We want a corded, tracked robot that cleans a home pool: floor, walls and waterline. We sell online to pool owners at a middle price, so cost matters, but a returned robot eats the profit on several good ones. It travels by parcel and has to survive a courier's drops in its carton. Plan on 30,000 a year.

The robot should fit within 520 mm long, 500 mm wide and 370 mm high, with the cable's entry included, and weigh no more than 10.5 kg dry, without the cable. It should travel at 10 m/min or better and pump at least 13 m³/h. It must hold 5 litres of dirt, keep back grit down to 0.2 mm, and be emptied from above without tools. People will haul it out by the handle while it is still full of water, so count on 240 N there, pulling up and forward. The electrics need IP68 at 3 m, in chlorinated water and full sun. Whatever scrubs the pool will wear, and the owner should be able to renew it at home. It runs from our poolside supply: 28 V DC, 100 W for the robot, through an 18 m floating cable, 12 mm thick, with two power cores and one for data. The cable mustn't wind itself up as the robot turns.

We have injection moulding, rubber pressing, a press shop, turning, milling, welding and an assembly line. Around us are suppliers of die castings, extrusions, sheet metal, springs, foam, die-cut goods, circuit boards, motors, seals and cable fittings. Use whichever suit.

**Design reasoning**

**1. What the pool and the parcel ask**

Four cases set the design.
- Climbing: the flooded robot must be nearly weightless, and be pressed onto the wall.
- Hauling out: 240 N at the handle, which is 9.5 kg of robot and about 15 kg of water.
- Depth: 3 m of water is about 30 kPa on every seal.
- Power: 100 W for pump, travel and scrubbing together.

**2. Pump ahead of the basket**

Water enters a 172 x 30 mm slot in the belly, 12 mm above the floor. It passes up through a flap into the basket, out through the mesh, forward to the pump and up through the deck. Suction below and the jet above both press the tracks on. At 15 m³/h the slot sees about 0.8 m/s (0.0042 m³/s over 0.0052 m²).

A pump over the basket would shorten the path. But the basket ends at 188 mm, and motor (75), shaft above it (70) and duct (45) would bring the body to 378 mm, over the limit. It would also block emptying from above. So the pump stands in front.

**3. One dry box for three motors**

Separate housings would need a cover each and wet connectors between them. One box of glass-filled polypropylene takes everything. Two 100 mm gearmotors lie end to end, with 72 mm between them for the upright 52 mm pump motor. The board hangs under the cover.

- Twenty screws close the cover on a 3 mm cord in a 2.3 mm groove, a squeeze of 23%.
- Each shaft leaves through two 8 x 16 x 5 lip seals.
- The pump motor hangs on a stainless plate, which gives its heat to the pumped water.

**4. One gearmotor per side for track and brushes**

Scrubbing is done by finned rubber rollers at both ends, 98 mm across. Their own motors would add shaft seals, so the wheels drive them. A ring behind each wheel has 58 teeth outside, for the motor's 12-tooth pinion, and 50 inside, for the brush's 12-tooth pinion. The brush turns 4.2 times as fast as the wheel, so it scrubs and does not just roll.

| Axis | Needs | Has |
|---|---|---|
| Front wheel, each side | 3.2 N m: two brushes at an estimated 0.3 N m x 50/12, 0.5 for the wheels' bushes (2 x 90 N x 0.2 x 13.5 mm) and 0.2 for climbing | 3.3 N m rated, from 0.8 N m x 58/12 less losses; 7 peak, before losses |
| Impeller | 0.16 N m, estimated | 0.18 N m |

A gearmotor straight on the axle would give only 0.8 N m.

Travel is 140 rpm x 12/58 = 29 rpm, times 0.407 m of track per turn: 11.8 m/min. At peak the pinion's teeth carry 121 N (7 N m / 58 mm). A 688 bearing close behind the seals takes that side load, so the gearbox does not take it alone. The wheels are acetal on HDPE bushes, which run in water without grease.

**5. A track without a tensioner**

A tensioner adds pivots that collect sand. Instead the EPDM track is moulded 1.2% short and stretched on, for about 45 N in the band. Each 22 mm hollow stub then carries 90 N at a lever of 20 mm, under 3 MPa. The pull still draws the front wheel towards its pinion, by an estimated 0.6 mm, so the motor stands 0.75 mm back from the true mesh. A track moulded 0.5% shorter pulls 64 N (45 x 1.7 / 1.2) and draws it about 0.85 mm; creep adds to that, so the mesh under lasting load has still to be worked out.

**6. Light in water, upright on the wall**

About 1.5 litres of closed-cell foam sits high: in the nose, round the pump's duct and behind the side covers. Two stainless plates of 0.18 kg each lie on the floor of the tub. The foam collar round the duct is 148 mm wide. At 106 mm it would hold 0.2 litres less, and the robot would weigh an estimated 0.5 kg flooded, amid the wheelbase. The wide collar lifts 0.17 kg more, 92 mm ahead of the middle. That leaves a flooded weight of about 0.33 kg, some 50 mm behind the middle (0.17 x 92 / 0.33), so the nose rises more easily.

**7. Keeping dirt in and emptying easy**

The basket holds 5.5 litres behind 180 µm polyester mesh, moulded into its walls. It stands on a silicone lip, so dirt cannot pass under it. A well round it is sealed to the lid and to the pump's mouth, so the pump draws nearly all its water through the intake. The owner turns the cable aside, presses one button, swings the lid through 100° and lifts the basket out. Drain flaps empty the well.

**8. The haul out of the water**

The handle is part of the deck. Two 4.2 mm screws hold the deck to towers of the chassis, and the nose is clamped between. The 240 N pull passes within 7 mm of these screws, so it hardly tips the deck. Each screw sees about 80 N along its axis (240 x 0.66 / 2), before what that slight tipping adds, and 90 N across it (240 x 0.75 / 2).

**9. Cable and leads**

A bought slip ring in the deck turns endlessly. A gland with a bend guard clamps the cable in its rotor. Below, the supply lead lies in two loose turns, so it can be plugged with the deck held clear. Keyed, sealed plugs serve the supply and, in the front light bar, five lamps and an infrared obstacle sensor. Inside the box each motor's lead is long enough to be plugged before the cover goes down.

**10. Making it at 30,000 a year**

- Shell, wheel discs and side frames: ASA, injection moulded, for sun and chlorine. Each shell piece is formed from above and below, mostly without slides.
- Lid and light bar: polycarbonate, for knocks.
- Chassis, well, basket and pump housing: moulded ABS, out of the sun.
- Wheels, pinions, hinge arms and lid hook: moulded acetal. Bushes: moulded HDPE. Suction skirts: moulded TPE.
- Motor box, cover, impeller and shaft cartridges: moulded PP with 30% glass. The cartridges' bearing seats are bored.
- Tracks and brush sleeves: pressed EPDM. The tracks' cleats, of 60 Shore A, are cured onto the band of 90 Shore A in one mould. Flaps and throat seal: pressed silicone.
- Brush cores: sawn ABS tube, drilled for the sleeves' studs.
- Pump plate, seal cup and ballast: stamped 316 stainless.
- Floats: foam expanded in moulds. Mesh, gasket and foam filter: die-cut.
- Bought: motors, bearings, seals, slip ring, gland, sockets, plugs, pins and A4 screws.

**11. Assembly and service**

1. Build the two drives and the pump into the box, plug the leads, close it and test it with air.
2. Fit ballast, intake frame, flaps and throat seal to the chassis, then the motor unit.
3. Join well and pump housing on the bench and lower them in together.
4. Add floats, skirts, nose, side trims and tail cover.
5. Plug supply and lamps, drop in the basket, and screw down the deck with its lid.
6. Fit brush supports, brushes, side frames, brush pinions and wheels. Stretch on the tracks last.

Each brush sleeve is four segments held by studs, so a worn one is peeled off and renewed in place. A drive's lip seals can be reached from outside once track, wheels, side frame and pinions are off.

**12. Check against the brief**

| Target | Verdict |
|---|---|
| 520 x 500 x 370 mm | Met: 470 over the brushes, 446 over the hub caps, 327 to the top of the bend guard |
| 10.5 kg dry | Met: 9.5 kg |
| 10 m/min | 11.8 at rated motor speed; to be tested with brushes and cable dragging |
| 13 m³/h | To be tested; 15 estimated |
| 5 litres, 0.2 mm | Met: 5.5 litres, 0.18 mm |
| Emptied from above, no tools | Met |
| 28 V, 100 W | Not held yet: motors are rated 95 W together, but their rated currents (0.7 + 0.7 + 2.4 A) make 106 W, and the controller slows the pump only above 4.2 A (118 W). That threshold must drop to 3.5 A (98 W); draw on a wall to be tested |
| IP68 at 3 m | To be tested, also after ageing in chlorine and sun, which can attack acetal and polycarbonate |
| Walls and waterline | To be tested; in doubt on slippery tiles |
| 240 N at the handle | To be tested |
| Courier's drops | To be tested |
| Scrubber renewed at home | To be tested: the segments press in by hand, but the brush must be turned against its gearbox to reach all four, and the force for that has to be worked out |
| Cable does not wind up | The slip ring turns endlessly; whether the cable always turns it is to be tested |
| Middle price | Not costed: parts, tools and labour must be priced, and returns judged from life tests of seals and tracks |

Weak spots, all still open:
- Grip on the wall depends on friction. With the narrower foam collar an estimated 0.4 to 0.55 would be needed to hold, and 0.65 to 0.9 to lift the nose onto the wall. The wide collar brings this to about 0.26 to 0.36 (x 0.33 / 0.5) and an estimated 0.5 to 0.85. The track cleats are of a softer, grippier rubber; the band under them stays hard to keep its 45 N, and softer cleats wear faster. Slippery tiles may still defeat the robot, so it must climb wet glazed tiles before release. If it can't, more foam must go ahead of the middle.
- With no tensioner, a track that relaxes must be replaced; how long it keeps its pull is to be tested.
- The pump motor has only about a tenth of torque in hand, and the track drives have less at their rated torque. The tightest track brings their need to 3.4 N m, over the rated 3.3 and before the cable's drag, so they need stronger gearmotors or shorter brush fins.
- The bend guard stands 88 mm above the deck, so the packing, which isn't drawn yet, must keep loads off it.

design.py (build123d, millimetres) builds the pieces and their assembly, and ends with product, the parts list, where each made piece names the folder of its shop programs. Part 1 of 3:

FILE: design.py
"""Corded, tracked pool cleaning robot. x runs across it, y to the rear, z up."""

import functools
import math

from build123d import *


# ---------------------------------------------------------------- walls, draft and screws
WALL, HULL_WALL = 2.5, 3
DRAFT, FINE_DRAFT = 1, 0.6
SEAM = 0.4
# Thread-forming screws: pilot, clearance hole, boss
SMALL_PILOT, SMALL_CLEAR, SMALL_BOSS = 2.3, 3.3, 6
PILOT, CLEAR, BOSS = 2.8, 4, 7.4
BIG_PILOT, BIG_CLEAR, BIG_BOSS = 3.3, 4.8, 8.6

# ---------------------------------------------------------------- running gear
WHEELBASE, AXLE_Z = 315, 73
AXLE_Y = WHEELBASE / 2
TRACK_X, TRACK_WIDTH = 178, 42
RIM_R, BAND, CLEATS = 63, 4, 50
RIM_TEETH, RUN_TEETH, TRACK_TOOTH = 40, 31, 2.6
# The track is drawn as moulded, to 0.5%, with band and teeth in 90 Shore A and cleats in 60: 2 tighter round each wheel than it sits. Fitted, it is stretched by 1.2%, to about 45 N
TRACK_TIGHT, TRACK_RAMP = 2, 30
WHEEL_X, RIM_WIDTH, GUIDE_AT, GUIDE_WIDTH = 191.5, 28.5, 13.5, 2
CAP_RING, CAP_LUGS = (47.5, 50.5, 57.3), 6  # radii of the hub cap's sunk middle, crest and edge
MODULE, PRESSURE_ANGLE, SHIFT, BACKLASH, GEAR_FACE, BRUSH_FACE = 2, 20, 0.3, 0.25, 8, 7  # gearing
PINION_TEETH, DRIVE_TEETH, RING_TEETH = 12, 58, 50
MOTOR_ANGLE, BRUSH_ANGLE = 21, 41  # below the line of the axles
MOTOR_CENTRES, BRUSH_CENTRES = MODULE * (DRIVE_TEETH + PINION_TEETH) / 2, MODULE * (RING_TEETH - PINION_TEETH) / 2
MOTOR_Y = -AXLE_Y + MOTOR_CENTRES * math.cos(math.radians(MOTOR_ANGLE))
MOTOR_Z = AXLE_Z - MOTOR_CENTRES * math.sin(math.radians(MOTOR_ANGLE))
MESH_ROOM = 0.75  # the track's pull draws the front wheel back into mesh, so the drive pinion stands this far behind the pump's axis
DRIVE_Y = MOTOR_Y + MESH_ROOM
BRUSH_Y = AXLE_Y + BRUSH_CENTRES * math.cos(math.radians(BRUSH_ANGLE))
BRUSH_Z = AXLE_Z - BRUSH_CENTRES * math.sin(math.radians(BRUSH_ANGLE))
PINION_X = WHEEL_X - 2 - GEAR_FACE  # leaves the wheel room to float and rock
RING_FACE, HUB_X = WHEEL_X - PINION_X - 0.5, 180.75
STUB_D, BUSH_D, BUSH_X, STUB_END_X, STUB_KEYS = 22, 27, 178.5, 212, [(-6.3, 0), (6.3, 0)]
BRUSH_R, FINS, FIN_FLAPS, CORE_D, CORE_WALL = 49, 20, 5, 60, 2.5  # each fin is 1 mm too long to pass the floor, and scrubs it
SEGMENTS, STUD_D, STUD_ANGLE, STUD_PITCH, STUDS = 4, 6, 27, 38, 4
BRUSH_X, BRUSH_LENGTH, PLUG_FLANGE, PLUG_R = 5, 153, 3, 33
JOURNAL_D, JOURNAL_FLATS, SPIGOT_X, PIVOT_D = 14, 11, 149, 12
SUPPORT_SCREW_X, SUPPORT_SCREW_Y = 9, 172
FRAME_R, FRAME_NOSE_R, FRAME_DEPTH = 58, 37, 13
FRAME_SCREWS, FRAME_BOSS = [(124, 35), (165, 119)], 10  # (y, z), at both ends
FRAME_SOCKET, FRAME_CLEAR = 10, 5.5  # wide, since the motor's cartridge locates the frame
COVER_X, COVER_HALF, COVER_END, COVER_ARC, COVER_BEVEL, COVER_RISE = 217, 59.5, 122.5, 65.2, 9, 6
COVER_SCREWS, COVER_SEAT_X = [(i * 48, j * 32) for i in (1, -1) for j in (1, -1)], 205

# ---------------------------------------------------------------- chassis
TUB_X, FLOOR_Z, HOOD_Z, TUB_TOP, TUB_END = 162, 18, 107, 141, 207
FLOOR_TOP, HOOD_TOP = FLOOR_Z + HULL_WALL, HOOD_Z + HULL_WALL
SHELF_SCREW_X, NOSE_SHELF_Y, TRIM_SHELF_YS = 167.3, -140, (-50, 105)
NOSE_SCREW, DECK_TOWER, TAIL_TOWER = (135, -196), (116, -151.5, 196), (116, 178, 168)
LAND_Z, LAND_YS, TIE = DECK_TOWER[2] + WALL, (-167, -132), 25  # where the deck stands on the nose
BOX_EAR = (75, -148)
INTAKE_Y, INTAKE_SLOT, INTAKE_FRAME, BELLY_Z = 31, (172, 30), (230, 112), 12
BALLAST, BALLAST_OFFSET, BALLAST_SCREW_X = (210, 36, 3), 39, 90
DRAIN_X, DRAIN_Y, DRAIN_FLAP, DRAIN_PLUGS = 75, 101, (68, 28), (-24, 0, 24)
FLAP_THICK, PLUG_D = 1.5, 4
SCUPPER, SCUPPER_X, SCUPPER_YS = (8, 20), 152.5, (-45, 110)  # the tub floods and drains here, outside the well and the skirts
SKIRT_X, SKIRT_Y, SKIRT, SKIRT_SCREWS, WELL_SCREWS = 136.6, 45, (16, 156, 14), (-48, 0, 48), (-65, 65)
# Flooded, the robot weighs about 0.33 kg, some 50 mm behind the middle of its wheelbase: the floats in the nose and round the duct carry the motor unit, so that the nose lifts onto a wall. Jet and suction hold it there.
FLOAT, FLOAT_CREST, SIDE_FLOAT, SIDE_FLOAT_X, SIDE_FLOAT_RISE = (208, 40, 32), (88, 31, 47), (168, 72, 38), 175.5, 17
DUCT_FLOAT = (148, 89, 55)

# ---------------------------------------------------------------- motor unit
BOX, BOX_R, BOX_BOTTOM, FLANGE_Z, BOX_FLANGE = (264, 70), 7.5, 22, 105, 14
SEAL_CORD, SEAL_OFFSET, GROOVE = 3, 2.5, (4, 2.3)
BOX_TOP = FLANGE_Z + HULL_WALL + GROOVE[1]
COVER_TOP = BOX_TOP + 4
SIDE_SCREWS, END_SCREWS = [(x, y) for x in range(-140, 141, 40) for y in (-44.8, 44.8)], [(x, y) for x in (-141.8, 141.8) for y in (-15, 15)]
BOX_SCREWS = SIDE_SCREWS + END_SCREWS
GEARMOTOR_D, GEARMOTOR_LENGTH, MOTOR_FACE_X, GEARMOTOR_PCD = 36, 100, 136, 28
SHAFT_D, SHAFT_END_X, SEAL_D, SEAL_WIDTH = 8, 187, 16, 5  # seals 8 x 16 x 5, bearing 688
SQUARE, SQUARE_D, SQUARE_LENGTH = 5.5, 7.2, 10  # the shafts' ends, across flats and corners; a pinion bears 20 MPa on them at the peak
SPIGOT_D, COLLAR_BORE, COLLAR_X, CARTRIDGE_END_X = 42, 46, 146, 176
BEARING_X, BEARING_SEAT = CARTRIDGE_END_X - 3 * SEAL_WIDTH - 2, 15.95
CARTRIDGE_SCREWS = [(i * 23, j * 16) for i in (1, -1) for j in (1, -1)]
PUMP_D, PUMP_LENGTH, PUMP_PCD, PUMP_SHAFT_TOP = 52, 75, 38, 184
PLATE, PLATE_THICK, PLATE_R = 66, 1.5, 8
CUP_BORE, CUP_DEPTH, CUP_THICK, CUP_R, CUP_FLANGE = 15.8, 15, 1, 2, 26
PLATE_SCREWS = [(i * 25, j * 25) for i in (1, -1) for j in (1, -1)]
PLATE_RING, RING_CORD, RING_GROOVE = 56, 2.5, (3.4, 1.9)
# Pitch 30: 15 m3/h against 4 kPa at 2800 rpm, for 0.13 N m at the blades and 0.03 at the seals
IMPELLER_D, IMPELLER_Z, IMPELLER_FOOT, BLADES, BLADE_SWEEP, BLADE_RISE, BLADE_THICK, BLADE_EDGE = 70, 177, 167.5, 3, 96, 8, 2.2, 1
PLENUM, PLENUM_TOP, DUCT_BORE, DUCT_TOP = (172, 76), 171, 73, 229
PLENUM_SCREWS = [(i * 92, j * 24) for i in (1, -1) for j in (1, -1)]
FOAM, FOAM_Z = (160, 48, 8), 144  # open cells, 20 to the inch
MOUTH, MOUTH_Z, MOUTH_RIM, MOUTH_FLANGE, MOUTH_SEAT_Y = (159, 88), 164.5, 2.6, 196, -39.5  # the pump's mouth reaches up past the basket's cover
MOUTH_SCREWS, GASKET = [(i * 93, MOUTH_Z + j * 34) for i in (1, -1) for j in (1, -1)], (6, 3, 1.9)  # gasket: width, thickness, squeezed
# A tab over the mouth and one under it hold the well's wall to the gasket against the suction. The lower one stands back, so that its screws pass the box's cover
MOUTH_TABS, TAB_THICK, TAB_EDGE, TAB_PILOT = [(44, 218.5, MOUTH_SEAT_Y), (36, 110, -37.8)], 2.4, 5, 7.8  # x and z of each pair of screws, y of their seat
DESICCANT, DESICCANT_X = (44, 34, 7), 60
SUPPLY_SOCKET, LAMP_SOCKET, SUPPLY_AIM, LAMP_AIM, BOOT = (110, 15), (110, -15), -35, -120, (26, 28)  # an angled plug's reach and height
MAIN_BOARD, MAIN_BOARD_X, BOARD_POST = (92, 56), -78, 12
BOARD_SCREWS = [(i * 42, j * 24) for i in (1, -1) for j in (1, -1)]
BOARD_THICK = 1.6
SUPPLY_PLUG, LAMP_PLUG, MOTOR_PLUG_XS, MOTOR_PLUG_Y = (39, -11), (41, 9), (22, -26, -2), 19  # on the main board; left, right and pump motor

# ---------------------------------------------------------------- basket
BASKET, BASKET_Y, BASKET_BOTTOM, BASKET_TOP, BASKET_WALL, BASKET_RIM = (266, 146), 49, 27, 188.5, 2.2, 4  # 5.5 litres
MESH_THICK, MESH_FROM, MESH_TO, MESH_MARGIN = 0.5, 36, 166, 11
CHIMNEY_TOP, FLAP_PLUG_Y, INTAKE_FLAP, INTAKE_PLUGS = 50, 17.2, (178, 40), (-72, -24, 24, 72)
INTAKE_FLAP_THICK = 2.2  # in 50 Shore A; it bears the water in the basket as the robot is lifted out
CATCH_Z, BARB, HOOK_WIDTH, GRIP, GRIP_TOP = 162, 1.8, 56, (96, 27), 233.7
COVER_WINDOW, COVER_WINDOW_Y = (54, 38), 41
WELL, WELL_Y, WELL_TOP, GUIDE_Z = (289, 163), 49.1, 245, 42
WELL_RIB, WELL_RIB_TOP, WELL_RIB_GAP = 3.6, 135, 0.7
WELL_GAP, BULB, SEAL_LEG, VENTS = 3.5, 5, (0.8, 5), [(-20, 229), (20, 229)]  # the seal's legs: thickness, depth

# ---------------------------------------------------------------- shell
HEM_Z, SEAM_Y = 91.5, -81
LIP = [(14, 105.6), (50, 106.5), (97, 109.5), (128, 113.5), (140, 107), (152, 90)]  # (x, z) of the opening over a brush
ARCH_R, ARCH_TOP, ARCH_HALF = 345, 226.5, 114
DECK_SEAM = [(-230, 206), (-186, 206), (-161, 186), (-141, 174), (-120, 166.3), (0, 166.3)]  # (y, z)
SILL_Z, WINDOW_HALF, WINDOW_R = 163, 99.5, 20
RECESS = [(68, -151.5), (110, -190), (110, -240)]
HAND_SLOT, HAND_SLOT_Y = (138, 22), -152
LINER_SCREW, LINER_SEAT_Z = (80, -178), 224
OUTLET_Z, GRILLE_D, GRILLE_BORE, GRILLE_VANES = 239, 76, 72, 6
PAD_AT, ENTRY_Z, CAP_Z, PAD_D, MOUND, MOUND_SHIFT = (103, -117), 239, 231, 36, (38, 43), 9
ENTRY_HEIGHT, ENTRY_HEAD, CABLE_D, CABLE_ASIDE = 88, 16, 12, -100
SWIVEL_THREAD, SWIVEL_DEPTH, GLAND_THREAD = 25, 42, 20
TONGUE_HALF, TONGUE_R, TONGUE_Y = 99, 346, -35
ACCENT_WIDTH, ACCENT_ARCH, ACCENT_Z, ACCENT_SCREW = 17, 550, 238, (60, -46)
ACCENT_STEPS = [(16.7, 1.5), (13.5, 1.7), (11, 2.8), (8.5, 3), (6, 4), (3.5, 4.2), (0.9, 4.3)]  # (from the rear edge, height)
LID_FOOT, LID_HEEL, LID_RAKE = (SEAM_Y, 166.3), (150, 177), 15  # (y, z) of the lid's lower edge
HINGE_Y, HINGE_Z, HINGE_PIN, PIN_LENGTH, LID_OPENS, LID_GAP = -67, 225.5, 4, 18, 100, 2.2
ARM_X, ARM_WIDTH, EYE_WIDTH, ARM_SCREW_YS, ARM_SEAT_Z, ARM_THICK = 105, 12.4, 8, (-55, -42), 222.5, 3
STOP_Y, STOP_Z, STOP_TOP = -41, 197, 210
TRAY_Z, TRAY_FRONT, BUTTON_HALF, BUTTON_TRAVEL = 178, 133.5, 24, 4  # latch
CATCH_PLATE_Z, HOOK_Y, HOOK_SEAT_Z, HOOK_SCREW, GUIDE_POST = 187.3, 147, 206, (14, 140), (16, 150)
SPRING_D, SPRING_FROM, SPRING_TO = 7, 169, 191
LAMPS, LAMP_PITCH, LAMP_Z = 5, 17.7, 175.5
LAMP_BOARD, LAMP_BOARD_Y, POCKET_Y, SENSOR_X = (120, 20), -188, -181, 48
LENS_D, LENS_STRIP = 3.2, (78, 5, 1.1)
BAR_SCREW, BAR_SEAT_Z, LAMP_LEAD = (45, -165), 174, (52, -184)
# The light bar: half plans at three heights.
BAR = {SILL_Z: [(70, -196.4), (97.6, -189), (97.6, -180), (67, -152.5), (0, -154)],
       185: [(70, -195.8), (97.2, -188.4), (97.2, -180), (66.7, -153), (0, -155)],
       195: [(86, -188), (96.6, -185), (96.6, -180), (66.5, -153.4), (0, -162)]}
# The prow: rings of corners (x, y, z) from below the hem up to the outlet, each from the centre round to the side.
PROW = [
    [(45, -224, 60), (85, -223, 60), (108, -223, 60), (128, -222, 60), (143, -220, 60), (151, -221, 60), (177.6, -221, 60), (177.6, -185, 60), (177.6, -130, 60), (177.6, -82, 60), (177.6, -20, 60)],
    [(45, -221, 113), (85, -220, 116), (108, -220, 119), (128, -219, 121), (143, -215, 106), (151, -217, 101), (176.8, -218, 101), (176.4, -185, 128), (176.2, -130, 144), (176.2, -82, 144), (176.2, -20, 144)],
    [(45, -213, 121), (85, -212, 125), (108, -210, 129), (126, -206, 132), (143, -201, 124), (151, -203, 126), (175, -205, 128), (174.5, -178, 146), (173.5, -130, 154), (173.5, -82, 154), (173.5, -20, 154)],
    [(45, -208, 126), (85, -207, 131), (107, -204, 135), (124, -195, 140), (142, -184, 142), (151, -186, 147), (171, -186, 149), (170, -165, 161), (169.5, -130, 163), (169.5, -82, 163), (169.5, -20, 163)],
    [(45, -204.5, 130), (85, -203.5, 135), (106, -198.5, 140), (122, -186, 147), (135, -172, 152), (143, -166, 157), (148, -158, 160), (150, -146, 163), (154, -122, 163.5), (156.5, -82, 163.5), (156.5, -20, 163.5)],
    [(45, -204, 145), (85, -203, 149), (108, -197, 159), (121, -184, 160), (132, -170, 164), (138, -161, 167), (143, -152, 170), (147, -142, 172), (152.5, -118, 174), (155, -82, 174), (155, -20, 174)],
    [(45, -198, 160), (85, -197, 164), (112, -190, 178), (120, -180, 179), (130, -168, 180), (135, -160, 181), (140, -151, 182), (144, -141, 183), (150, -117, 185), (151.5, -82, 185), (151.5, -20, 185)],
    [(45, -197, 220), (85, -194, 212), (113, -185, 204), (119, -176, 202), (127, -166, 200), (131, -158, 199), (135, -150, 198), (139, -140, 198), (144, -116, 198), (145, -82, 197), (145, -20, 197)],
    [(45, -196, 239), (85, -192, 233), (110, -181, 223), (116, -173, 221), (122, -163, 218), (126, -156, 216), (129, -148, 214), (132, -139, 213), (135, -115, 211), (135, -82, 211), (135, -20, 211)],
    [(45, -181, 247), (80, -178, 241), (99, -169, 235), (104, -163, 233), (108, -156, 232), (111, -150, 231), (113, -144, 230), (115, -137, 229), (117, -114, 227), (117, -82, 224), (117, -20, 224)],
    [(45, -164, 247), (72, -163, 242), (86, -158, 238), (91, -153, 236), (94, -148, 235), (96, -144, 234), (98, -139, 233), (99, -133, 232), (100, -113, 231), (100, -82, 231), (100, -20, 231)],
    [(38, -142, 232), (56, -141, 232), (66, -137, 232), (70, -134, 232), (73, -131, 233), (75, -128, 233), (76, -125, 234), (77, -121, 234), (78, -108, 235), (78, -82, 235), (78, -20, 236)],
    [(12, -133, 239), (24, -128, 239), (30, -123, 239), (33, -120, 239), (36, -116, 239), (38, -112, 239), (40, -108, 239), (41, -104, 239), (42, -96, 239), (42, -82, 239), (42, -20, 239)]]
PROW_RING_BLENDS = [0.1, 0.5, 0.3, 0.15, 0.08, 0.5, 0.5, 0.1, 0.15, 0.3, 0.4]
PROW_SIDE_BLENDS = [0.5, 0.15, 0.1, 0.5, 0.5, 0.3, 0.15, 0.5, 0.5, 0.5]
# The canopy: sections of corners (x, z) at each y, from the crown down to below the hem.
CANOPY = {
    -100: [(55, 239), (113.5, 230), (117, 222), (135, 211), (150, 191), (156.5, 163), (169.5, 162.5), (176.2, 146), (178, 20)],
    -57: [(55, 242.7), (112.5, 231.5), (116.5, 222), (135, 210.5), (150, 191), (156.5, 164.5), (169.5, 164), (176.2, 146), (178, 20)],
    -52: [(55, 243.2), (112, 232), (122, 226), (140, 212), (150.5, 191), (156.5, 165), (169.5, 164.5), (176.2, 146), (178, 20)],
    30: [(55, 245), (107, 233), (120, 222), (138, 212), (150, 193), (156.5, 168.5), (169.5, 168), (176.2, 146), (178, 20)],
    110: [(55, 227), (104, 218), (119, 212), (135, 205), (149, 191), (156.5, 172.5), (169.5, 171.5), (176.2, 146), (178, 20)],
    170: [(55, 208), (102, 203), (116, 200), (131, 196), (143, 185), (153, 174), (165, 170), (176.2, 144), (178, 20)],
    196: [(55, 180), (96, 175), (112, 171), (128, 163), (141, 151), (153, 141), (167, 136), (176.4, 120), (178, 20)],
    214: [(55, 126), (96, 125), (112, 123), (128, 120), (141, 116), (153, 113), (167, 111), (176.8, 100), (178, 20)],
    222: [(55, 70), (96, 70), (112, 70), (128, 70), (141, 70), (153, 70), (167, 69), (177.4, 58), (178, 20)]}
CANOPY_STATION_BLENDS = [0.02, 0.02, 0.5, 0.5, 0.25, 0.5, 0.5]
CANOPY_SIDE_BLENDS = [0.5, 0.08, 0.25, 0.3, 0.5, 0.06, 0.2, 0.3]

# ---------------------------------------------------------------- features that many pieces use
CUT, KEEP = Mode.SUBTRACT, Mode.INTERSECT
SIDES = (1, -1)


def lean(height, draft=DRAFT):
    return abs(height) * math.tan(math.radians(draft))


def pair(*spots):
    """Each spot and its mirror image across the centre plane."""
    return [(side * x, *rest) for x, *rest in spots for side in SIDES]


def across(half):
    """A whole outline from its half, which starts on or near the centre plane."""
    return [(-x, *rest) for x, *rest in half[::-1] if x] + list(half)


def polar(radius, angle):
    return radius * math.cos(math.radians(angle)), radius * math.sin(math.radians(angle))


def peg(d, root, tip, spots=((0, 0),), draft=FINE_DRAFT, mode=Mode.ADD, on=Plane.XY):
    """Drafted round bosses or cored holes, d across at the root."""
    way = on.z_dir * (1 if tip > root else -1)
    add([Solid.make_cone(d / 2, d / 2 - lean(tip - root, draft), abs(tip - root), Plane(on.from_local_coords((x, y, root)), z_dir=way)) if draft else
         Solid.make_cylinder(d / 2, abs(tip - root), Plane(on.from_local_coords((x, y, root)), z_dir=way)) for x, y in spots], mode=mode)


def hole(d, start, end, spots=((0, 0),), on=Plane.XY):
    peg(d, start, end, spots, 0, CUT, on)


def pilot(d, mouth, floor, spots=((0, 0),), on=Plane.XY):
    """Cored holes in which screws form their own thread; d holds 6 mm in."""
    peg(d + 2 * lean(6, FINE_DRAFT), mouth, floor, spots, FINE_DRAFT, CUT, on)


def outline(points, radius=0):
    """A flat face through these corners, rounded if a radius is given."""
    face = Face(Wire.make_polygon([(x, y, 0) for x, y in points]))
    face = face if face.normal_at().Z > 0 else Face(Wire.make_polygon([(x, y, 0) for x, y in points[::-1]]))
    return face.fillet_2d(radius, face.vertices()) if radius else face


def oblong(width, length, radius=0, at=(0, 0)):
    return outline([(at[0] + i * width / 2, at[1] + j * length / 2) for i, j in ((-1, -1), (1, -1), (1, 1), (-1, 1))], radius)


def disc(d):
    return Face(Wire([Edge.make_circle(d / 2)]))


def drawn(face, root, tip, draft=DRAFT, on=Plane.XY):
    """The face drawn out from root to tip, narrowing by the draft."""
    if not draft:
        return Solid.extrude(face.moved(Pos(0, 0, root)), (0, 0, tip - root)).moved(on.location)
    solid = Solid.extrude_taper(face, face.normal_at() * abs(tip - root), draft)
    return (solid if (tip > root) == (solid.center().Z > 0) else solid.mirror(Plane.XY)).moved(on.location * Pos(0, 0, root))


def pad(faces, root, tip, draft=DRAFT, mode=Mode.ADD, on=Plane.XY):
    """Drafted pads, ribs or pockets."""
    add([drawn(face, root, tip, draft, on) for face in (faces if isinstance(faces, list) else [faces])], mode=mode)


def turned(profile, spots=((0, 0),), mode=Mode.ADD):
    """A profile of (radius, height), revolved about upright axes."""
    solid = Solid.revolve(Face(Wire.make_polygon([(r, 0, z) for r, z in profile])), 360, Axis.Z)
    add([solid.moved(Pos(x, y)) for x, y in spots], mode=mode)


def spans(blends):
    """The straights and blends along a row of corners, each as weights of the corners. A blend is the share of both legs that it takes."""
    out, start = [], {0: 1}
    for i, share in enumerate(blends, 1):
        before, after = {i: 1 - share, i - 1: share}, {i: 1 - share, i + 1: share}
        out += [[start, before]] * (start != before) + [[before, {i: 1}, after]] * (share > 0)
        start = after
    return out + [[start, {len(blends) + 1: 1}]]


def sculpt(half_rows, row_blends, half_blends, depth, row_axis, end_axis):
    """A smooth, symmetric solid over a net of corners, or the room that lies depth under its skin. The first and last row are flat across row_axis, the ends of all rows across end_axis."""
    net = [[Vector(p) for p in across(row)] for row in half_rows]
    rows, columns = len(net), len(net[0])
    normal = {(i, j): (net[i][j + 1] - net[i + 1][j]).cross(net[i + 1][j + 1] - net[i][j]).normalized() for i in range(rows - 1) for j in range(columns - 1)}

    def sunk(i, j):
        near = [normal[k] for k in ((i - 1, j - 1), (i - 1, j), (i, j - 1), (i, j)) if k in normal]
        mean = sum(near, Vector()).normalized()
        step = list(mean * (depth * len(near) / sum(mean.dot(n) for n in near)))
        step[row_axis] = {0: 0, rows - 1: depth}.get(i, step[row_axis])
        step[end_axis] *= 0 < j < columns - 1
        return net[i][j] - Vector(step)

    net = [[sunk(i, j) for j in range(columns)] for i in range(rows)]
    mix = lambda u, v: sum((net[i][j] * (a * b) for i, a in u.items() for j, b in v.items()), Vector())
    along, round_about = spans(row_blends), spans([*half_blends[::-1], *[0.5] * (half_rows[0][0][0] == 0), *half_blends])
    faces = [Face.make_bezier_surface([[mix(u, v) for v in vs] for u in us]) for us in along for vs in round_about]
    first, last = (Edge.make_line(net[i][0], net[i][-1]) for i in (0, -1))
    for i, chord in ((0, first), (rows - 1, last)):
        faces.append(Face(Wire([chord, *(Edge.make_bezier(*(mix({i: 1}, v) for v in vs)) for vs in round_about)])))
    faces.append(Face(Wire([first, last, *(Edge.make_bezier(*(mix(u, {j: 1}) for u in us)) for us in along for j in (0, columns - 1))])))
    return Solid(Shell(faces))


# ---------------------------------------------------------------- the shell
# Each shell piece is an outside (all that is seen from above) less an inside (all that is seen from below).
FAR = 300


@functools.cache
def prow(depth=0):
    return sculpt(PROW, PROW_RING_BLENDS, PROW_SIDE_BLENDS, depth, 2, 1)


@functools.cache
def canopy(depth=0):
    return sculpt([[(x, y, z) for x, z in row] for y, row in CANOPY.items()], CANOPY_STATION_BLENDS, CANOPY_SIDE_BLENDS, depth, 1, 2)


def crosswise(points, radius=0, half=FAR):
    """A side outline (y, z) drawn right across the robot."""
    return drawn(outline(points, radius), -half, half, 0, Plane.YZ)


def lengthwise(face, front=-FAR, rear=FAR):
    """A front outline (x, z) drawn along the robot."""
    return drawn(face, -rear, -front, 0, Plane.XZ)


def arch(radius, top, front=-FAR, rear=FAR):
    """All that lies under a crown which curves across the robot."""
    return lengthwise(disc(2 * radius).rotate(Axis.Z, -90).moved(Pos(0, top - radius)), front, rear)


def sleeves(spots, foot, boss, bore):
    """Screw bosses that hang from a wall, cored right up to it."""
    with BuildPart() as tubes:
        peg(boss + 2 * lean(80, FINE_DRAFT), foot + 80, foot, spots)
        pilot(bore, foot, foot + 80, spots)
    return tubes.part


@functools.cache
def under_hem():
    """All that lies below the shell's lower edge: it clears the side frames and opens over the brushes."""
    with BuildPart() as below:
        pad(oblong(2 * FAR, 2 * FAR), 0, HEM_Z, 0)
        with BuildSketch(Plane.YZ.offset(-FAR)):
            with Locations((0, AXLE_Z)):
                SlotCenterToCenter(WHEELBASE, 2 * (FRAME_R + 0.6))
        extrude(amount=2 * FAR)
        opening = outline([*across(LIP), (LIP[-1][0] + 1, 50), (-LIP[-1][0] - 1, 50)], 12)
        add([lengthwise(opening, -FAR, -200), lengthwise(opening, 200, FAR)])
    return below.part


def under_deck(gap=0):
    """All that lies below the seam between nose and deck."""
    with BuildPart() as below:
        add(lengthwise(outline(across([(ARCH_HALF - 30, ARCH_TOP + 12 + gap), (ARCH_HALF + 50, ARCH_TOP - 70 + gap)]))))
        add(arch(ARCH_R, ARCH_TOP + gap), mode=KEEP)
        add(crosswise([(-FAR, 0), (-FAR, DECK_SEAM[0][1] + gap), *((y, z + gap) for y, z in DECK_SEAM[1:]), (0, 0)], 25))
    return below.part


def window(grow=0):
    """The rounded trough in which the light bar lies."""
    half, floor = WINDOW_HALF + grow, SILL_Z - grow
    return lengthwise(outline([(-half, floor), (half, floor), (half + 5, FAR), (-half - 5, FAR)], WINDOW_R + grow))


def recess(grow=0):
    with BuildPart() as pocket:
        plan = lambda z, back: outline([(x + grow / 2, y + grow + back) for x, y in RECESS] + [(-x - grow / 2, y + grow + back) for x, y in RECESS[::-1]], 6).moved(Pos(0, 0, z))
        loft([plan(SILL_Z - 10, -1.5), plan(SILL_Z + 100, 15)], ruled=True)
        add(window(grow), mode=KEEP)
    return pocket.part


def tie():
    """Caps on the chassis's towers, with webs to the nose's pillars, and gussets under the sill: they pass the handle's pull into the nose"""
    with BuildPart() as ties:
        peg(24.6, 260, LAND_Z - TIE, pair(DECK_TOWER[:2]))
        pad([oblong(3.8, LAND_YS[1] + 211, at=(x, (LAND_YS[1] - 209) / 2)) for x, in pair(DECK_TOWER[:1])], 260, LAND_Z - TIE, FINE_DRAFT)
        peg(18.2, LAND_Z - TIE - 1, DECK_TOWER[2], pair(DECK_TOWER[:2]), mode=CUT)
        gusset = crosswise([(-215, SILL_Z + 10), (-215, SILL_Z - 34), (-190, SILL_Z - 18), (-170, SILL_Z - 8), (-170, SILL_Z + 10)])
        add([gusset & drawn(oblong(2.4, 50, at=(x, -192)), SILL_Z + 8, SILL_Z - 35, FINE_DRAFT) for x, in pair((76,), (90,))])
    return ties.solids()


def lands(tip, draft):
    """The room over, or under, the two flats on which the deck stands."""
    flare = 2 * lean(tip - LAND_Z, draft)
    with BuildPart() as room:
        peg(24 + flare, tip, LAND_Z, pair(DECK_TOWER[:2]), draft)
        pad([oblong(5 + flare, LAND_YS[1] - LAND_YS[0] + 3 + flare, at=(x, sum(LAND_YS) / 2 + 0.5)) for x, in pair(DECK_TOWER[:1])], tip, LAND_Z, draft)
    return room.solids()


def float_stop(x, y, root):
    """A rib that keeps a float on its pegs"""
    return drawn(oblong(2.4, 20, at=(x, y)), root, HOOD_TOP + FLOAT_CREST[2] + 0.5, FINE_DRAFT)


def nose_outside():
    with BuildPart() as body:
        add(prow())
        add(under_deck() & crosswise([(-FAR, 80), (SEAM_Y + 1.2, 80), (SEAM_Y - 2.2, FAR), (-FAR, FAR)]), mode=KEEP)
        add(recess(), mode=CUT)
        peg(15, SILL_Z - 1, BAR_SEAT_Z, pair(BAR_SCREW), DRAFT)
        add(lands(LAND_Z - 17, 0))
        add(lands(260, 3), mode=CUT)
    return body.part


def nose_inside():
    with BuildPart() as room:
        add(prow(WALL))
        add(under_hem())
        add([recess(HULL_WALL), sleeves(pair(NOSE_SCREW), HOOD_TOP, BIG_BOSS, BIG_PILOT), sleeves(pair((SHELF_SCREW_X, NOSE_SHELF_Y)), TUB_TOP, BOSS, PILOT)], mode=CUT)
        add([*tie(), *lands(260, 3), *(float_stop(side * 24, -SUPPORT_SCREW_Y, SILL_Z - 1) for side in SIDES)], mode=CUT)
        peg(FRAME_CLEAR, LAND_Z - 5, LAND_Z, pair(DECK_TOWER[:2]), 0)
        peg(10.2, SILL_Z - 5, BAR_SEAT_Z - WALL, pair(BAR_SCREW), DRAFT)
        peg(CLEAR, BAR_SEAT_Z - 5, BAR_SEAT_Z + 0.5, pair(BAR_SCREW), 0)
        peg(18, SILL_Z - 5, SILL_Z + 0.5, [LAMP_LEAD], 0)  # the lamp plug passes here
    return room.part


def make_nose():
    with BuildPart() as nose:
        add(nose_outside())
        add(nose_inside(), mode=CUT)
    return nose.part


def tongue(grow=0):
    """The deck's plan: it ends at the side seams, with a tongue that reaches back into the lid."""
    half, radius, seam = TONGUE_HALF + grow, TONGUE_R + grow, SEAM_Y + grow
    corner = TONGUE_Y - TONGUE_R + math.sqrt(radius**2 - half**2)
    with BuildSketch() as plan:
        with BuildLine():
            Polyline((half, corner), (half, seam), (200, seam), (200, -250), (-200, -250), (-200, seam), (-half, seam), (-half, corner))
            ThreePointArc((-half, corner), (0, TONGUE_Y + grow), (half, corner))
        make_face()
        fillet(plan.vertices().filter_by(lambda v: v.Y > SEAM_Y + 10), 8 + grow)
        fillet(plan.vertices().filter_by(lambda v: v.Y < seam + 1 and abs(v.X) < half + 1), 4 - grow)
    return plan.face()


def accent_band(front, back, bottom, top):
    """A band along the tongue's rear edge, between two distances from that edge."""
    with BuildPart() as band:
        peg(2 * (TONGUE_R - back), bottom, top, [(0, TONGUE_Y - TONGUE_R)], 0)
        hole(2 * (TONGUE_R - front), bottom, top, [(0, TONGUE_Y - TONGUE_R)])
        pad(oblong(2 * TONGUE_HALF + 8, 100, at=(0, TONGUE_Y)), bottom, top, 0, KEEP)
    return band.part


def hand_slot(grow=0):
    return drawn(oblong(HAND_SLOT[0] + 8 + 2 * grow, HAND_SLOT[1] + 8 + 2 * grow, 11 + grow, (0, HAND_SLOT_Y)), 256, 205, 7)


def mound(x, top, inset=0):
    """A flat pad whose skirt spreads into the deck."""
    foot = Edge.make_ellipse(MOUND[0] - 1.3 * inset, MOUND[1] - 1.6 * inset, Plane((x - math.copysign(MOUND_SHIFT, x), PAD_AT[1], top - 30)))
    return Solid.make_loft([Wire([foot]), Wire([Edge.make_ellipse(PAD_D / 2 - 0.5 * inset, PAD_D / 2 - 0.5 * inset + 0.1, Plane((x, PAD_AT[1], top - inset)))])], True)


def accent_seat_z():
    return ACCENT_Z - ACCENT_SCREW[0] ** 2 / (2 * ACCENT_ARCH) - 6


def deck_outside():
    with BuildPart() as body:
        add(prow())
        add([mound(PAD_AT[0], ENTRY_Z), mound(-PAD_AT[0], CAP_Z)])
        pad(tongue(), 150, 260, FINE_DRAFT, KEEP)
        add([hand_slot(), accent_band(ACCENT_WIDTH, -10, 220, 260) - arch(ACCENT_ARCH, ACCENT_Z)], mode=CUT)
        peg(PAD_D + 2, CAP_Z + 15, CAP_Z - 0.2, [(-PAD_AT[0], PAD_AT[1])], 10, CUT)
        peg(BOSS + 1, CAP_Z + 1, CAP_Z - 9, [(-PAD_AT[0], PAD_AT[1])], DRAFT, CUT)
        peg(SMALL_BOSS + 1.2, ACCENT_Z + 5, accent_seat_z(), pair(ACCENT_SCREW), DRAFT, CUT)
        hole(GRILLE_D + 0.4, OUTLET_Z - 1.5, OUTLET_Z + 5, [(0, MOTOR_Y)])
    return body.part


def deck_inside():
    cap = [(-PAD_AT[0], PAD_AT[1])]
    with BuildPart() as room:
        add(prow(WALL))
        add([mound(PAD_AT[0], ENTRY_Z, WALL), mound(-PAD_AT[0], CAP_Z, WALL)])
        add([hand_slot(WALL), accent_band(ACCENT_WIDTH + WALL, -30, 215, 260) - arch(ACCENT_ARCH, ACCENT_Z - WALL)], mode=CUT)
        add(under_deck(SEAM))
        add([sleeves(pair(DECK_TOWER[:2]), LAND_Z, BIG_BOSS, BIG_PILOT), sleeves(pair(LINER_SCREW), LINER_SEAT_Z, BOSS, PILOT)], mode=CUT)
        # gussets of the two main bosses, and zigzag ribs that back the handle's liner and keep the handle from twisting
        feet = [(x, start, end) for x, in pair(DECK_TOWER[:1]) for start, end in ((LAND_YS[0], DECK_TOWER[1] - 3), (DECK_TOWER[1] + 3, LAND_YS[1]))]
        pad([oblong(2.6, end - start, at=(x, (start + end) / 2)) for x, start, end in feet], 240, LAND_Z, FINE_DRAFT, CUT)
        ribs = [oblong(1.8, 42).rotate(Axis.Z, -32 * (-1) ** k).moved(Pos((k - 2.5) * 24, -181)) for k in range(6)]
        for rib in ribs:
            add(drawn(rib, 250, 215, FINE_DRAFT) - arch(ARCH_R + 2.2, ARCH_TOP + SEAM + 2.3), mode=CUT)
        peg(PAD_D + 7, CAP_Z + 15, CAP_Z - 0.2 - WALL, cap, 10, CUT)
        peg(BOSS + 5.5, CAP_Z + 1, CAP_Z - 9 - WALL, cap, DRAFT, CUT)
        peg(SMALL_BOSS + 5.5, ACCENT_Z + 5, accent_seat_z() - WALL, pair(ACCENT_SCREW), DRAFT, CUT)
        peg(GRILLE_BORE + 7, OUTLET_Z + 1, OUTLET_Z - 4.5, [(0, MOTOR_Y)], DRAFT, CUT)
        for side in SIDES:  # hinge lugs and their ribs
            pad(oblong(4.8, 14, 1, (side * (TONGUE_HALF - 3.4), HINGE_Y)), OUTLET_Z, HINGE_Z - 6, FINE_DRAFT, CUT)
            pad(oblong(2.6, 42, at=(side * (TONGUE_HALF - 3.4), HINGE_Y - 9)), OUTLET_Z, HINGE_Z - 4.5, FINE_DRAFT, CUT)
            pad(oblong(40, 2.2, at=(side * (TONGUE_HALF - 2), SEAM_Y - 3)), OUTLET_Z, HINGE_Z - 5, FINE_DRAFT, CUT)
        peg(GRILLE_BORE, OUTLET_Z - 6, OUTLET_Z - 1, [(0, MOTOR_Y)], 0)
        peg(SWIVEL_THREAD + 0.4, ENTRY_Z - 5, ENTRY_Z + 0.5, [PAD_AT], 0)  # swivel M25 x 1.5
        peg(CLEAR, CAP_Z - 14, CAP_Z - 8.5, cap, 0)
        peg(SMALL_CLEAR, accent_seat_z() - 5, accent_seat_z() + 0.5, pair(ACCENT_SCREW), 0)
    return room.part


def hinge_bore(side, start=TONGUE_HALF - 8, end=TONGUE_HALF + 1):
    return Solid.make_cylinder(HINGE_PIN / 2 + 0.15, end - start, Plane((side * start, HINGE_Y, HINGE_Z), z_dir=(side, 0, 0)))


def make_deck():
    with BuildPart() as deck:
        add(deck_outside())
        add([deck_inside(), *map(hinge_bore, SIDES)], mode=CUT)
    return deck.part


def lid_edge(y):
    return y, LID_FOOT[1] + (y - LID_FOOT[0]) * (LID_HEEL[1] - LID_FOOT[1]) / (LID_HEEL[0] - LID_FOOT[0])


def rake(z, gap=0):
    return LID_HEEL[0] + gap + lean(z - LID_HEEL[1], LID_RAKE), z


def trim_end(z, gap=0):
    return LID_HEEL[0] + gap + lean(LID_HEEL[1] - z, 24), z


def lid_outside():
    with BuildPart() as body:
        add(canopy())
        pad(tongue(LID_GAP), 260, 150, FINE_DRAFT, CUT)
    return body.part


def lid_inside():
    with BuildPart() as room:
        add(canopy(WALL))
        add(crosswise([(-FAR, 0), (-FAR, LID_FOOT[1] + 2.6), (SEAM_Y - 1, LID_FOOT[1] + 2.6), lid_edge(HINGE_Y + 20), LID_HEEL, rake(FAR), (FAR, FAR), (FAR, 0)]))
        add([sleeves(pair(*((ARM_X, y) for y in ARM_SCREW_YS)), ARM_SEAT_Z, SMALL_BOSS, SMALL_PILOT), sleeves(pair(HOOK_SCREW), HOOK_SEAT_Z, SMALL_BOSS, SMALL_PILOT)], mode=CUT)
    return room.part


def make_lid():
    with BuildPart() as lid:
        add(lid_outside())
        add(lid_inside(), mode=CUT)
    return lid.part


def trim_outside():
    with BuildPart() as body:
        add(canopy())
        add(crosswise([(SEAM_Y + 1.3, 100), lid_edge(SEAM_Y + 2.4), LID_HEEL, trim_end(100)]) & lengthwise(oblong(100, 400, at=(190, 100))), mode=KEEP)
    return body.part


def trim_inside():
    with BuildPart() as room:
        add(canopy(WALL))
        add(under_hem())
        add(sleeves([(SHELF_SCREW_X, y) for y in TRIM_SHELF_YS], TUB_TOP, BOSS, PILOT), mode=CUT)
    return room.part


@functools.cache
def make_left_trim():
    with BuildPart() as trim:
        add(trim_outside())
        add(trim_inside(), mode=CUT)
    return trim.part


def make_right_trim():
    with BuildPart() as trim:
        add(mirror(make_left_trim(), Plane.YZ, mode=Mode.PRIVATE))
    return trim.part


def tray(grow=0):
    """The well in which the lid button slides."""
    return drawn(oblong(2 * (BUTTON_HALF + 1.5 + grow), 100 + 2 * grow, 2 + grow, (0, TRAY_FRONT + 49)), 240, TRAY_Z - grow, DRAFT)


def tail_outside():
    with BuildPart() as body:
        add(canopy())
        add(crosswise([(-FAR, 0), (LID_HEEL[0] + 1, 0), rake(LID_HEEL[1], 1), rake(FAR, 1), (-FAR, FAR)]), mode=CUT)
        pad(oblong(2 * BUTTON_HALF + 20, 50, at=(0, TRAY_FRONT + 18)), TRAY_Z - 8, CATCH_PLATE_Z, 0)
        add(tray(), mode=CUT)
        peg(SMALL_BOSS + 0.2, TRAY_Z - 1, CATCH_PLATE_Z + WALL + 0.3, pair(GUIDE_POST))
        pilot(SMALL_PILOT, CATCH_PLATE_Z + WALL + 0.3, TRAY_Z, pair(GUIDE_POST))
        # seat and channel of the button's spring
        pad([oblong(12, 2.2, at=(0, SPRING_FROM - 1.1)), *(oblong(2, 14, at=(x, SPRING_FROM + 6)) for x in (-5, 5))], TRAY_Z - 1, TRAY_Z + SPRING_D + 0.5, FINE_DRAFT)
    return body.part


def tail_inside():
    with BuildPart() as room:
        add(canopy(WALL))
        add([under_hem(), crosswise([(0, 0), (0, LID_HEEL[1]), (LID_HEEL[0] + SEAM, LID_HEEL[1]), trim_end(50, SEAM), trim_end(50, SEAM)[:1] + (0,)])])
        add([tray(WALL), sleeves(pair(TAIL_TOWER[:2]), TAIL_TOWER[2], BIG_BOSS, BIG_PILOT)], mode=CUT)
    return room.part


def make_tail():
    with BuildPart() as tail:
        add(tail_outside())
        add(tail_inside(), mode=CUT)
    return tail.part


def make_handle_liner():
    with BuildPart() as liner:
        pad(outline(across([(45, -193), (84, -190), (97, -185), (97, -150), (77, -150), (74, -168)]), 3), 200, 240, 0)
        add(arch(ARCH_R + 2.2, ARCH_TOP + SEAM + 2.2), mode=KEEP)
        peg(13.4, 200, LINER_SEAT_Z, pair(LINER_SCREW), DRAFT)
        add(arch(ARCH_R, ARCH_TOP + SEAM), mode=CUT)
        peg(9, 200, LINER_SEAT_Z - WALL, pair(LINER_SCREW), DRAFT, CUT)
        hole(CLEAR, 200, 240, pair(LINER_SCREW))
    return liner.part


def make_accent():
    """The blue band between deck and lid rises to the lid in three soft steps."""
    def section(x):
        rear, seat = TONGUE_Y - TONGUE_R + math.sqrt(TONGUE_R**2 - x * x), ACCENT_Z - x * x / (2 * ACCENT_ARCH)
        steps = [(x, rear - back, seat + high) for back, high in ACCENT_STEPS]
        feet = [(x, steps[k][1] + way * 0.2, seat - 2) for k, way in ((-1, 1), (0, -1))]
        return Wire([Edge.make_spline([Vector(p) for p in steps]), *Wire.make_polygon([steps[-1], *feet, steps[0]], close=False).edges()])

    with BuildPart() as accent:
        add(Solid.make_loft([section(k * TONGUE_HALF / 3) for k in range(-3, 4)]))
        pad(tongue(-0.6), 215, 260, DRAFT, KEEP)
        add(arch(ACCENT_ARCH, ACCENT_Z), mode=CUT)
        peg(SMALL_BOSS, accent_seat_z() + 7.6, accent_seat_z(), pair(ACCENT_SCREW))
        hole(SMALL_PILOT, accent_seat_z(), accent_seat_z() + 7.6, pair(ACCENT_SCREW))
    return accent.part


def make_grille():
    bore, rim = GRILLE_BORE / 2, GRILLE_D / 2
    with BuildPart() as grille:
        turned([(rim, 0), (rim, -1.5), (bore - 0.2, -1.5), (bore - 0.2, -4.6), (bore + 0.45, -4.6), (bore + 0.45, -6), (bore - 0.4, -9), (bore - 2, -9), (bore - 1.8, 0)])
        turned([(21.4, -7), (23, -7), (22.9, 0), (21.5, 0)])
        turned([(0, 0), (8.5, 0), (8.6, -7), (6.9, -7), (6.8, -2), (0, -2)])
        with BuildSketch(mode=Mode.PRIVATE) as vane:
            with BuildLine():
                ThreePointArc((-7, -1), (-6.6, 17), (-2.5, 34.9))
                Line((-2.5, 34.9), (-4, 34.9))
                ThreePointArc((-4, 34.9), (-8.1, 17), (-8.3, -1))
                Line((-8.3, -1), (-7, -1))
            make_face()
        pad([vane.face().rotate(Axis.Z, (k + 0.5) * 360 / GRILLE_VANES) for k in range(GRILLE_VANES)], -7, 0, FINE_DRAFT)
    return grille.part


def make_blanking_cap():
    with BuildPart() as cap:
        turned([(0, 3.5), (10, 3.2), (14.3, 2.3), (15.5, 0.8), (15.5, 0), (13, 0), (12.5, 0.8), (0, 1.2)])
        peg(BOSS, 2, -8.8)
        pilot(PILOT, -8.8, 2.3)
    return cap.part


def bar_body(inset=0):
    levels = [z - share * inset for z, share in zip(BAR, (2, 0.4, 1))]
    with BuildPart() as body:
        loft([outline([(x and x - math.copysign(inset, x), y + inset * (1 if y < -182 else -1 if y > -170 else -0.4)) for x, y in across(plan)], 3.4 - inset).moved(Pos(0, 0, z)) for z, plan in zip(levels, BAR.values())], ruled=True)
    return body.part


def lamp_spots():
    return [((k - (LAMPS - 1) / 2) * LAMP_PITCH, LAMP_Z) for k in range(LAMPS)]


def lamp_pocket(grow=0):
    # Holds the lamp board behind the bar's unbroken window
    return drawn(oblong(LAMP_BOARD[0] + 3 + 2 * grow, 40 + 2 * grow, at=(0, POCKET_Y - 20)), SILL_Z, 194, FINE_DRAFT)


def board_guides():
    """A slotted rib at each end of the pocket; with the bar upside down, the lamp board drops onto the slots' ends"""
    middle, end = LAMP_BOARD_Y + BOARD_THICK / 2, LAMP_BOARD[0] / 2
    with BuildPart() as guides:
        pad([oblong(4.4, 5.4, at=(side * (end + 0.6), middle)) for side in SIDES], 194, SILL_Z + 4, FINE_DRAFT)
        pad(oblong(2 * end + 0.8, BOARD_THICK + 0.6, at=(0, middle)), SILL_Z + 3, LAMP_Z + LAMP_BOARD[1] / 2, FINE_DRAFT, CUT)
    return guides.solids()


def bar_front():
    """The light bar's front face, at the middle lamp; its z points forward."""
    (low, y_low), (high, y_high) = ((z, BAR[z][0][1]) for z in list(BAR)[:2])
    slope = (y_high - y_low) / (high - low)
    return Plane((0, y_low + slope * (LAMP_Z - low), LAMP_Z), x_dir=(1, 0, 0), z_dir=(0, -1, slope))


def make_lamp_lens():
    """Five lenses on a strip. The bar is moulded over it, and the two fuse into one flush, watertight window; z = 0 is its outside."""
    back = -WALL - 0.1
    with BuildPart() as lens:
        pad(oblong(*LENS_STRIP[:2], 2), back, back + LENS_STRIP[2], 0)
        peg(LENS_D, back, 0, [(x, 0) for x, _ in lamp_spots()], 0)
    return lens.part


def bar_shell():
    with BuildPart() as bar:
        add(bar_body())
        with BuildPart(mode=CUT):
            add(bar_body(WALL))
            add(drawn(oblong(LAMP_BOARD[0] + 7.5, 44.5, at=(0, POCKET_Y - 20)), 194, SILL_Z, FINE_DRAFT) - lamp_pocket(), mode=CUT)
            add([sleeves(pair(BAR_SCREW), BAR_SEAT_Z, BOSS, PILOT), *board_guides()], mode=CUT)
        add(window(-0.3), mode=KEEP)
        add(bar_front() * make_lamp_lens(), mode=CUT)
    return bar.part


def make_light_bar():
    # About its middle lens. It is black, but clear to infrared
    with BuildPart() as bar:
        with Locations(-bar_front().origin):
            add(bar_shell())
    return bar.part


def make_lamp_board():
    with BuildPart() as board:
        with BuildSketch():
            RectangleRounded(*LAMP_BOARD, 1)
        extrude(amount=BOARD_THICK)
    return board.part


def lamp_face():
    return Plane.XZ.offset(-LAMP_BOARD_Y).location

def make_potting():
    """Clear resin, poured with the bar upside down. It fills the pocket to its mouth and buries the board, the lamps and the lead's end"""
    with BuildPart() as resin:
        add(lamp_pocket())
        add(bar_body(WALL), mode=KEEP)
        pad(oblong(200, 400), SILL_Z + 0.5, FAR, 0, KEEP)
        add(board_guides(), mode=CUT)
        pad(oblong(*LENS_STRIP[:2], 2), -WALL - 0.2, 0, 0, CUT, bar_front())
        pad(oblong(LAMP_BOARD[0], BOARD_THICK, at=(0, LAMP_BOARD_Y + BOARD_THICK / 2)), LAMP_Z - LAMP_BOARD[1] / 2, LAMP_Z + LAMP_BOARD[1] / 2, 0, CUT)
        add([*(lamp_face() * Pos(*spot) * make_lamp() for spot in lamp_spots()), *(lamp_face() * Pos(side * SENSOR_X, LAMP_Z) * make_sensor() for side in SIDES)], mode=CUT)
        hole(4, SILL_Z, LAMP_Z + 6, [LAMP_LEAD])
    return max(resin.solids(), key=lambda solid: solid.volume)


def stop_y(z):
    """The edge of the well's rib that stops the open lid."""
    return STOP_Y + (STOP_Z - z) * lean(1, FINE_DRAFT)


def arm_sole():
    """The hinge arm's lower edge (y, z) about its pin, from the tail's tip to the rear. The first two corners lie on the stop when the lid is open."""
    tip = [tuple(Vector(stop_y(z) - HINGE_Y, z - HINGE_Z).rotate(Axis.Z, -LID_OPENS))[:2] for z in (STOP_Z - 4, STOP_Z + 4)]
    return [*tip, (0, -18), (ARM_SCREW_YS[-1] - HINGE_Y + 6, -8.5)]


def arm_outside():
    seat, sole = ARM_SEAT_Z - HINGE_Z, arm_sole()
    with BuildPart() as arm:
        add(crosswise([*sole, (sole[-1][0] - 0.2, seat), (-8, seat), (-28, -13), (sole[0][0] + 0.4, -16)], half=20))
        pad(oblong(ARM_WIDTH + 0.3, 200), -22, 0, FINE_DRAFT, KEEP)
        pad(oblong(ARM_WIDTH - 4.6, 6, at=(0, -31.3)), 0, sole[0][1] + 2, FINE_DRAFT, CUT)
        add(crosswise([(-7, seat), (-3, 2), (-1.3, 3.3), (1.3, 3.3), (3, 2), (7, seat)], half=20) & drawn(oblong(EYE_WIDTH + 0.06, 20), seat, 4, FINE_DRAFT))
    return arm.part


def arm_inside():
    seat, sole = ARM_SEAT_Z - HINGE_Z, arm_sole()
    with BuildPart() as room:
        add(crosswise([(-26, -23), (-25.8, -15), (-7.5, seat - ARM_THICK), (sole[-1][0] - 2.5, seat - ARM_THICK), (sole[-1][0] - 2.2, -23)], half=20))
        pad(oblong(ARM_WIDTH - 4.6, 200), -23, 0, FINE_DRAFT, KEEP)
        add(crosswise([(-100, -80), (-100, sole[0][1]), *sole, (100, sole[-1][1]), (100, -80)], half=60))
        peg(SMALL_CLEAR, seat - ARM_THICK - 1, seat, [(0, y - HINGE_Y) for y in ARM_SCREW_YS], 0)
    return room.part


def arm_bore():
    return Solid.make_cylinder(HINGE_PIN / 2 - 0.02, EYE_WIDTH + 2, Plane.YZ.offset(-EYE_WIDTH / 2 - 1))


def make_hinge_arm():
    # A channel with its eye on the origin. It ends ahead of the well, and its tail meets the well when the lid is open
    with BuildPart() as arm:
        add(arm_outside())
        add([arm_inside(), arm_bore()], mode=CUT)
    return arm.part


def make_lid_hook():
    top = HOOK_SEAT_Z - WALL
    with BuildPart() as hook:
        pad(oblong(2 * HOOK_SCREW[0] + 10, 15, 3, (0, HOOK_Y - 4.3)), top, HOOK_SEAT_Z, 0)
        pad(oblong(14.6, 4, at=(0, HOOK_Y - 1.8)), top, HOOK_SEAT_Z, 0, CUT)
        add(crosswise([(HOOK_Y + 0.2, top), (HOOK_Y, CATCH_PLATE_Z - 0.3), (HOOK_Y - 3, CATCH_PLATE_Z - 0.3), (HOOK_Y - 3, CATCH_PLATE_Z - 1.2), (HOOK_Y + 1, CATCH_PLATE_Z - 6.5), (HOOK_Y + 2.8, CATCH_PLATE_Z - 6.5), (HOOK_Y + 3.2, top)], half=10)
            & drawn(oblong(14, 20, at=(0, HOOK_Y)), top, CATCH_PLATE_Z - 7, FINE_DRAFT))
        hole(SMALL_CLEAR, top, HOOK_SEAT_Z, pair(HOOK_SCREW))
    return hook.part


def button_body(inset=0):
    foot, plate = TRAY_Z + 0.2 - inset, CATCH_PLATE_Z + WALL - inset
    rear = SPRING_TO + WALL - inset
    return crosswise([(TRAY_FRONT + 5.5 + inset, foot), (TRAY_FRONT + 5.8 + inset, plate), (165 + inset, plate), (167 + inset, 205 - inset * 1.3), (176 - inset / 2, 201.5 - inset), (rear - 0.1, 188 - inset / 2), (rear + 0.1, foot)]) \
        & drawn(oblong(2 * (BUTTON_HALF - inset), 100, at=(0, 165)), TRAY_Z - 3, 215, DRAFT)


def make_lid_button():
    # Pushed in, the bar ahead of its window leaves the hook
    with BuildPart() as button:
        add(button_body())
        add(button_body(WALL), mode=CUT)
        pad(oblong(15.6, 10.5, at=(0, HOOK_Y + 5)), CATCH_PLATE_Z - 1, CATCH_PLATE_Z + 4, 0, CUT)
        add(crosswise([(HOOK_Y, CATCH_PLATE_Z + 0.6), (HOOK_Y, CATCH_PLATE_Z + 3), (HOOK_Y - 2, CATCH_PLATE_Z + 3)], half=7.8), mode=CUT)
        with BuildSketch(Plane.XY.offset(CATCH_PLATE_Z - 1)):
            with Locations(*pair((GUIDE_POST[0], GUIDE_POST[1] + BUTTON_TRAVEL / 2))):
                SlotOverall(BUTTON_TRAVEL + SMALL_BOSS + 0.1, SMALL_BOSS + 0.5, rotation=90)
        extrude(amount=5, mode=CUT)
    return button.part


def make_button_spring():
    with BuildPart() as spring:
        peg(SPRING_D, 0, SPRING_TO - SPRING_FROM, draft=0)
        hole(SPRING_D - 1.4, 0, SPRING_TO - SPRING_FROM)
    return spring.part


# ---------------------------------------------------------------- running gear; z points out of the robot's side
def involute(teeth, shift, thinner, addendum, dedendum):
    """The face of a spur gear, with a tooth on its x axis."""
    pitch, angle = MODULE * teeth / 2, math.radians(PRESSURE_ANGLE)
    base, tip, root = pitch * math.cos(angle), pitch + MODULE * (shift + addendum), pitch + MODULE * (shift - dedendum)
    inv = lambda a: math.tan(a) - a
    half = lambda r: math.degrees((MODULE * (math.pi / 2 + 2 * shift * math.tan(angle)) - thinner) / (2 * pitch) + inv(angle) - inv(math.acos(min(base / r, 1))))
    start, edges = max(base, root), []
    radii = (start, (start + tip) / 2, tip)
    for middle in (k * 360 / teeth for k in range(teeth)):
        rise, fall = ([polar(r, middle + way * half(r)) for r in radii] for way in (-1, 1))
        feet = [polar(root, middle + a) for a in (-half(start), half(start), 180 / teeth, 360 / teeth - half(start))]
        edges += [Edge.make_line(feet[0], rise[0])] if root < base else []
        edges += [Edge.make_three_point_arc(*rise), Edge.make_three_point_arc(rise[2], polar(tip, middle), fall[2]), Edge.make_three_point_arc(*fall[::-1])]
        edges += [Edge.make_line(fall[0], feet[1])] if root < base else []
        edges.append(Edge.make_three_point_arc(*feet[1:]))
    return Face(Wire(edges))


def pinion_face():
    return involute(PINION_TEETH, SHIFT, BACKLASH, 0.9, 1.2)


def flatted(d, flats):
    """A round with flats at these distances along x."""
    return (disc(d) & oblong(sum(flats), 2 * d, at=((flats[0] - flats[1]) / 2, 0))).faces()[0]


def square_end(play=0):
    """The square on a motor shaft's end, with its corners turned off."""
    return (disc(SQUARE_D + 2 * play) & oblong(SQUARE + 2 * play, SQUARE + 2 * play)).faces()[0]


def shaft_socket(mouth, floor):
    """A blind socket for a motor shaft's square, close at the floor."""
    pad(square_end(0.02 + lean(floor - mouth, FINE_DRAFT)), mouth, floor, FINE_DRAFT, CUT)


@functools.cache
def make_wheel():
    # All four wheels come from one mould. The ring of teeth behind the rim is driven from outside and drives the brush inside
    root, bore, hub, hub_end = RIM_R - TRACK_TOOTH - 0.1, 57.4, BUSH_D / 2 + 0.1, STUB_END_X - 0.5 - WHEEL_X
    with BuildPart() as wheel:
        add(drawn(involute(DRIVE_TEETH, -SHIFT, BACKLASH - 0.1, 1.02, 1.2), 0, -RING_FACE, FINE_DRAFT))
        add(drawn(involute(RING_TEETH, SHIFT, -BACKLASH - 0.1, 1.12, 0.8), -RING_FACE, 0, FINE_DRAFT), mode=CUT)
        turned([(hub + 0.1, HUB_X - WHEEL_X), (hub + 2.4, HUB_X - WHEEL_X), (hub + 2.5, 0), (root - 0.15, 0), (root, GUIDE_AT - 1), (RIM_R, GUIDE_AT - 1), (RIM_R, GUIDE_AT + 1), (root, GUIDE_AT + 1), (root - 0.15, RIM_WIDTH),
                (bore + 0.3, RIM_WIDTH), (bore + 0.25, RIM_WIDTH - 4.3), (bore + 0.85, RIM_WIDTH - 5), (bore + 0.85, RIM_WIDTH - 6), (bore + 0.2, RIM_WIDTH - 7.4),
                (bore, 1.7), (50, 1.7), (45, WALL), (hub + 2.5, WALL), (hub + 2.3, hub_end), (hub - 0.22, hub_end)])
        tooth = outline([(root - 1, -2.9), (RIM_R - 0.1, -1.8), (RIM_R - 0.1, 1.8), (root - 1, 2.9)])
        for root_z, tip_z in ((GUIDE_AT - 1, 0), (GUIDE_AT + 1, RIM_WIDTH - 0.5)):
            row = drawn(tooth, root_z, tip_z, FINE_DRAFT)
            add([row.rotate(Axis.Z, k * 360 / RIM_TEETH) for k in range(RIM_TEETH)])
        pad([oblong(bore - hub - 1, 1.8, at=((bore + hub + 2) / 2, 0)).rotate(Axis.Z, k * 45) for k in range(8)], 1, 12, FINE_DRAFT)
        pad(oblong(5, 2.4, at=(hub + 4, 0)), 0, HUB_X - WHEEL_X, FINE_DRAFT)  # carries the gate, clear of the bush
        hole(18, -1, WALL + 1, [polar(35, 22.5 + k * 90) for k in range(4)])
    return wheel.part


def make_hub_cap():
    middle, crest, edge = CAP_RING
    with BuildPart() as cap:
        turned([(edge - 1, -4.3), (edge + 0.1, -4.3), (edge + 0.85, -5.1), (edge + 0.85, -5.8), (edge - 0.1, -7.4), (edge - 1, -7.4)])
        pad([oblong(20, 12, at=(edge, 0)).rotate(Axis.Z, k * 360 / CAP_LUGS) for k in range(CAP_LUGS)], -8, 0, 0, KEEP)
        turned([(0, 1.4), (middle, 1.4), (crest, 3), (edge, 0), (edge + 0.1, -5.8), (edge - 0.1, -7.4), (edge - 1.7, -7.4), (edge - 1.9, -1.4), (crest, 0.8), (middle + 0.5, -0.6), (0, -0.6)])
        pad(oblong(8, 6, at=(0, -edge)), -8, 4, 0, CUT)  # a screwdriver prises it off here
    return cap.part
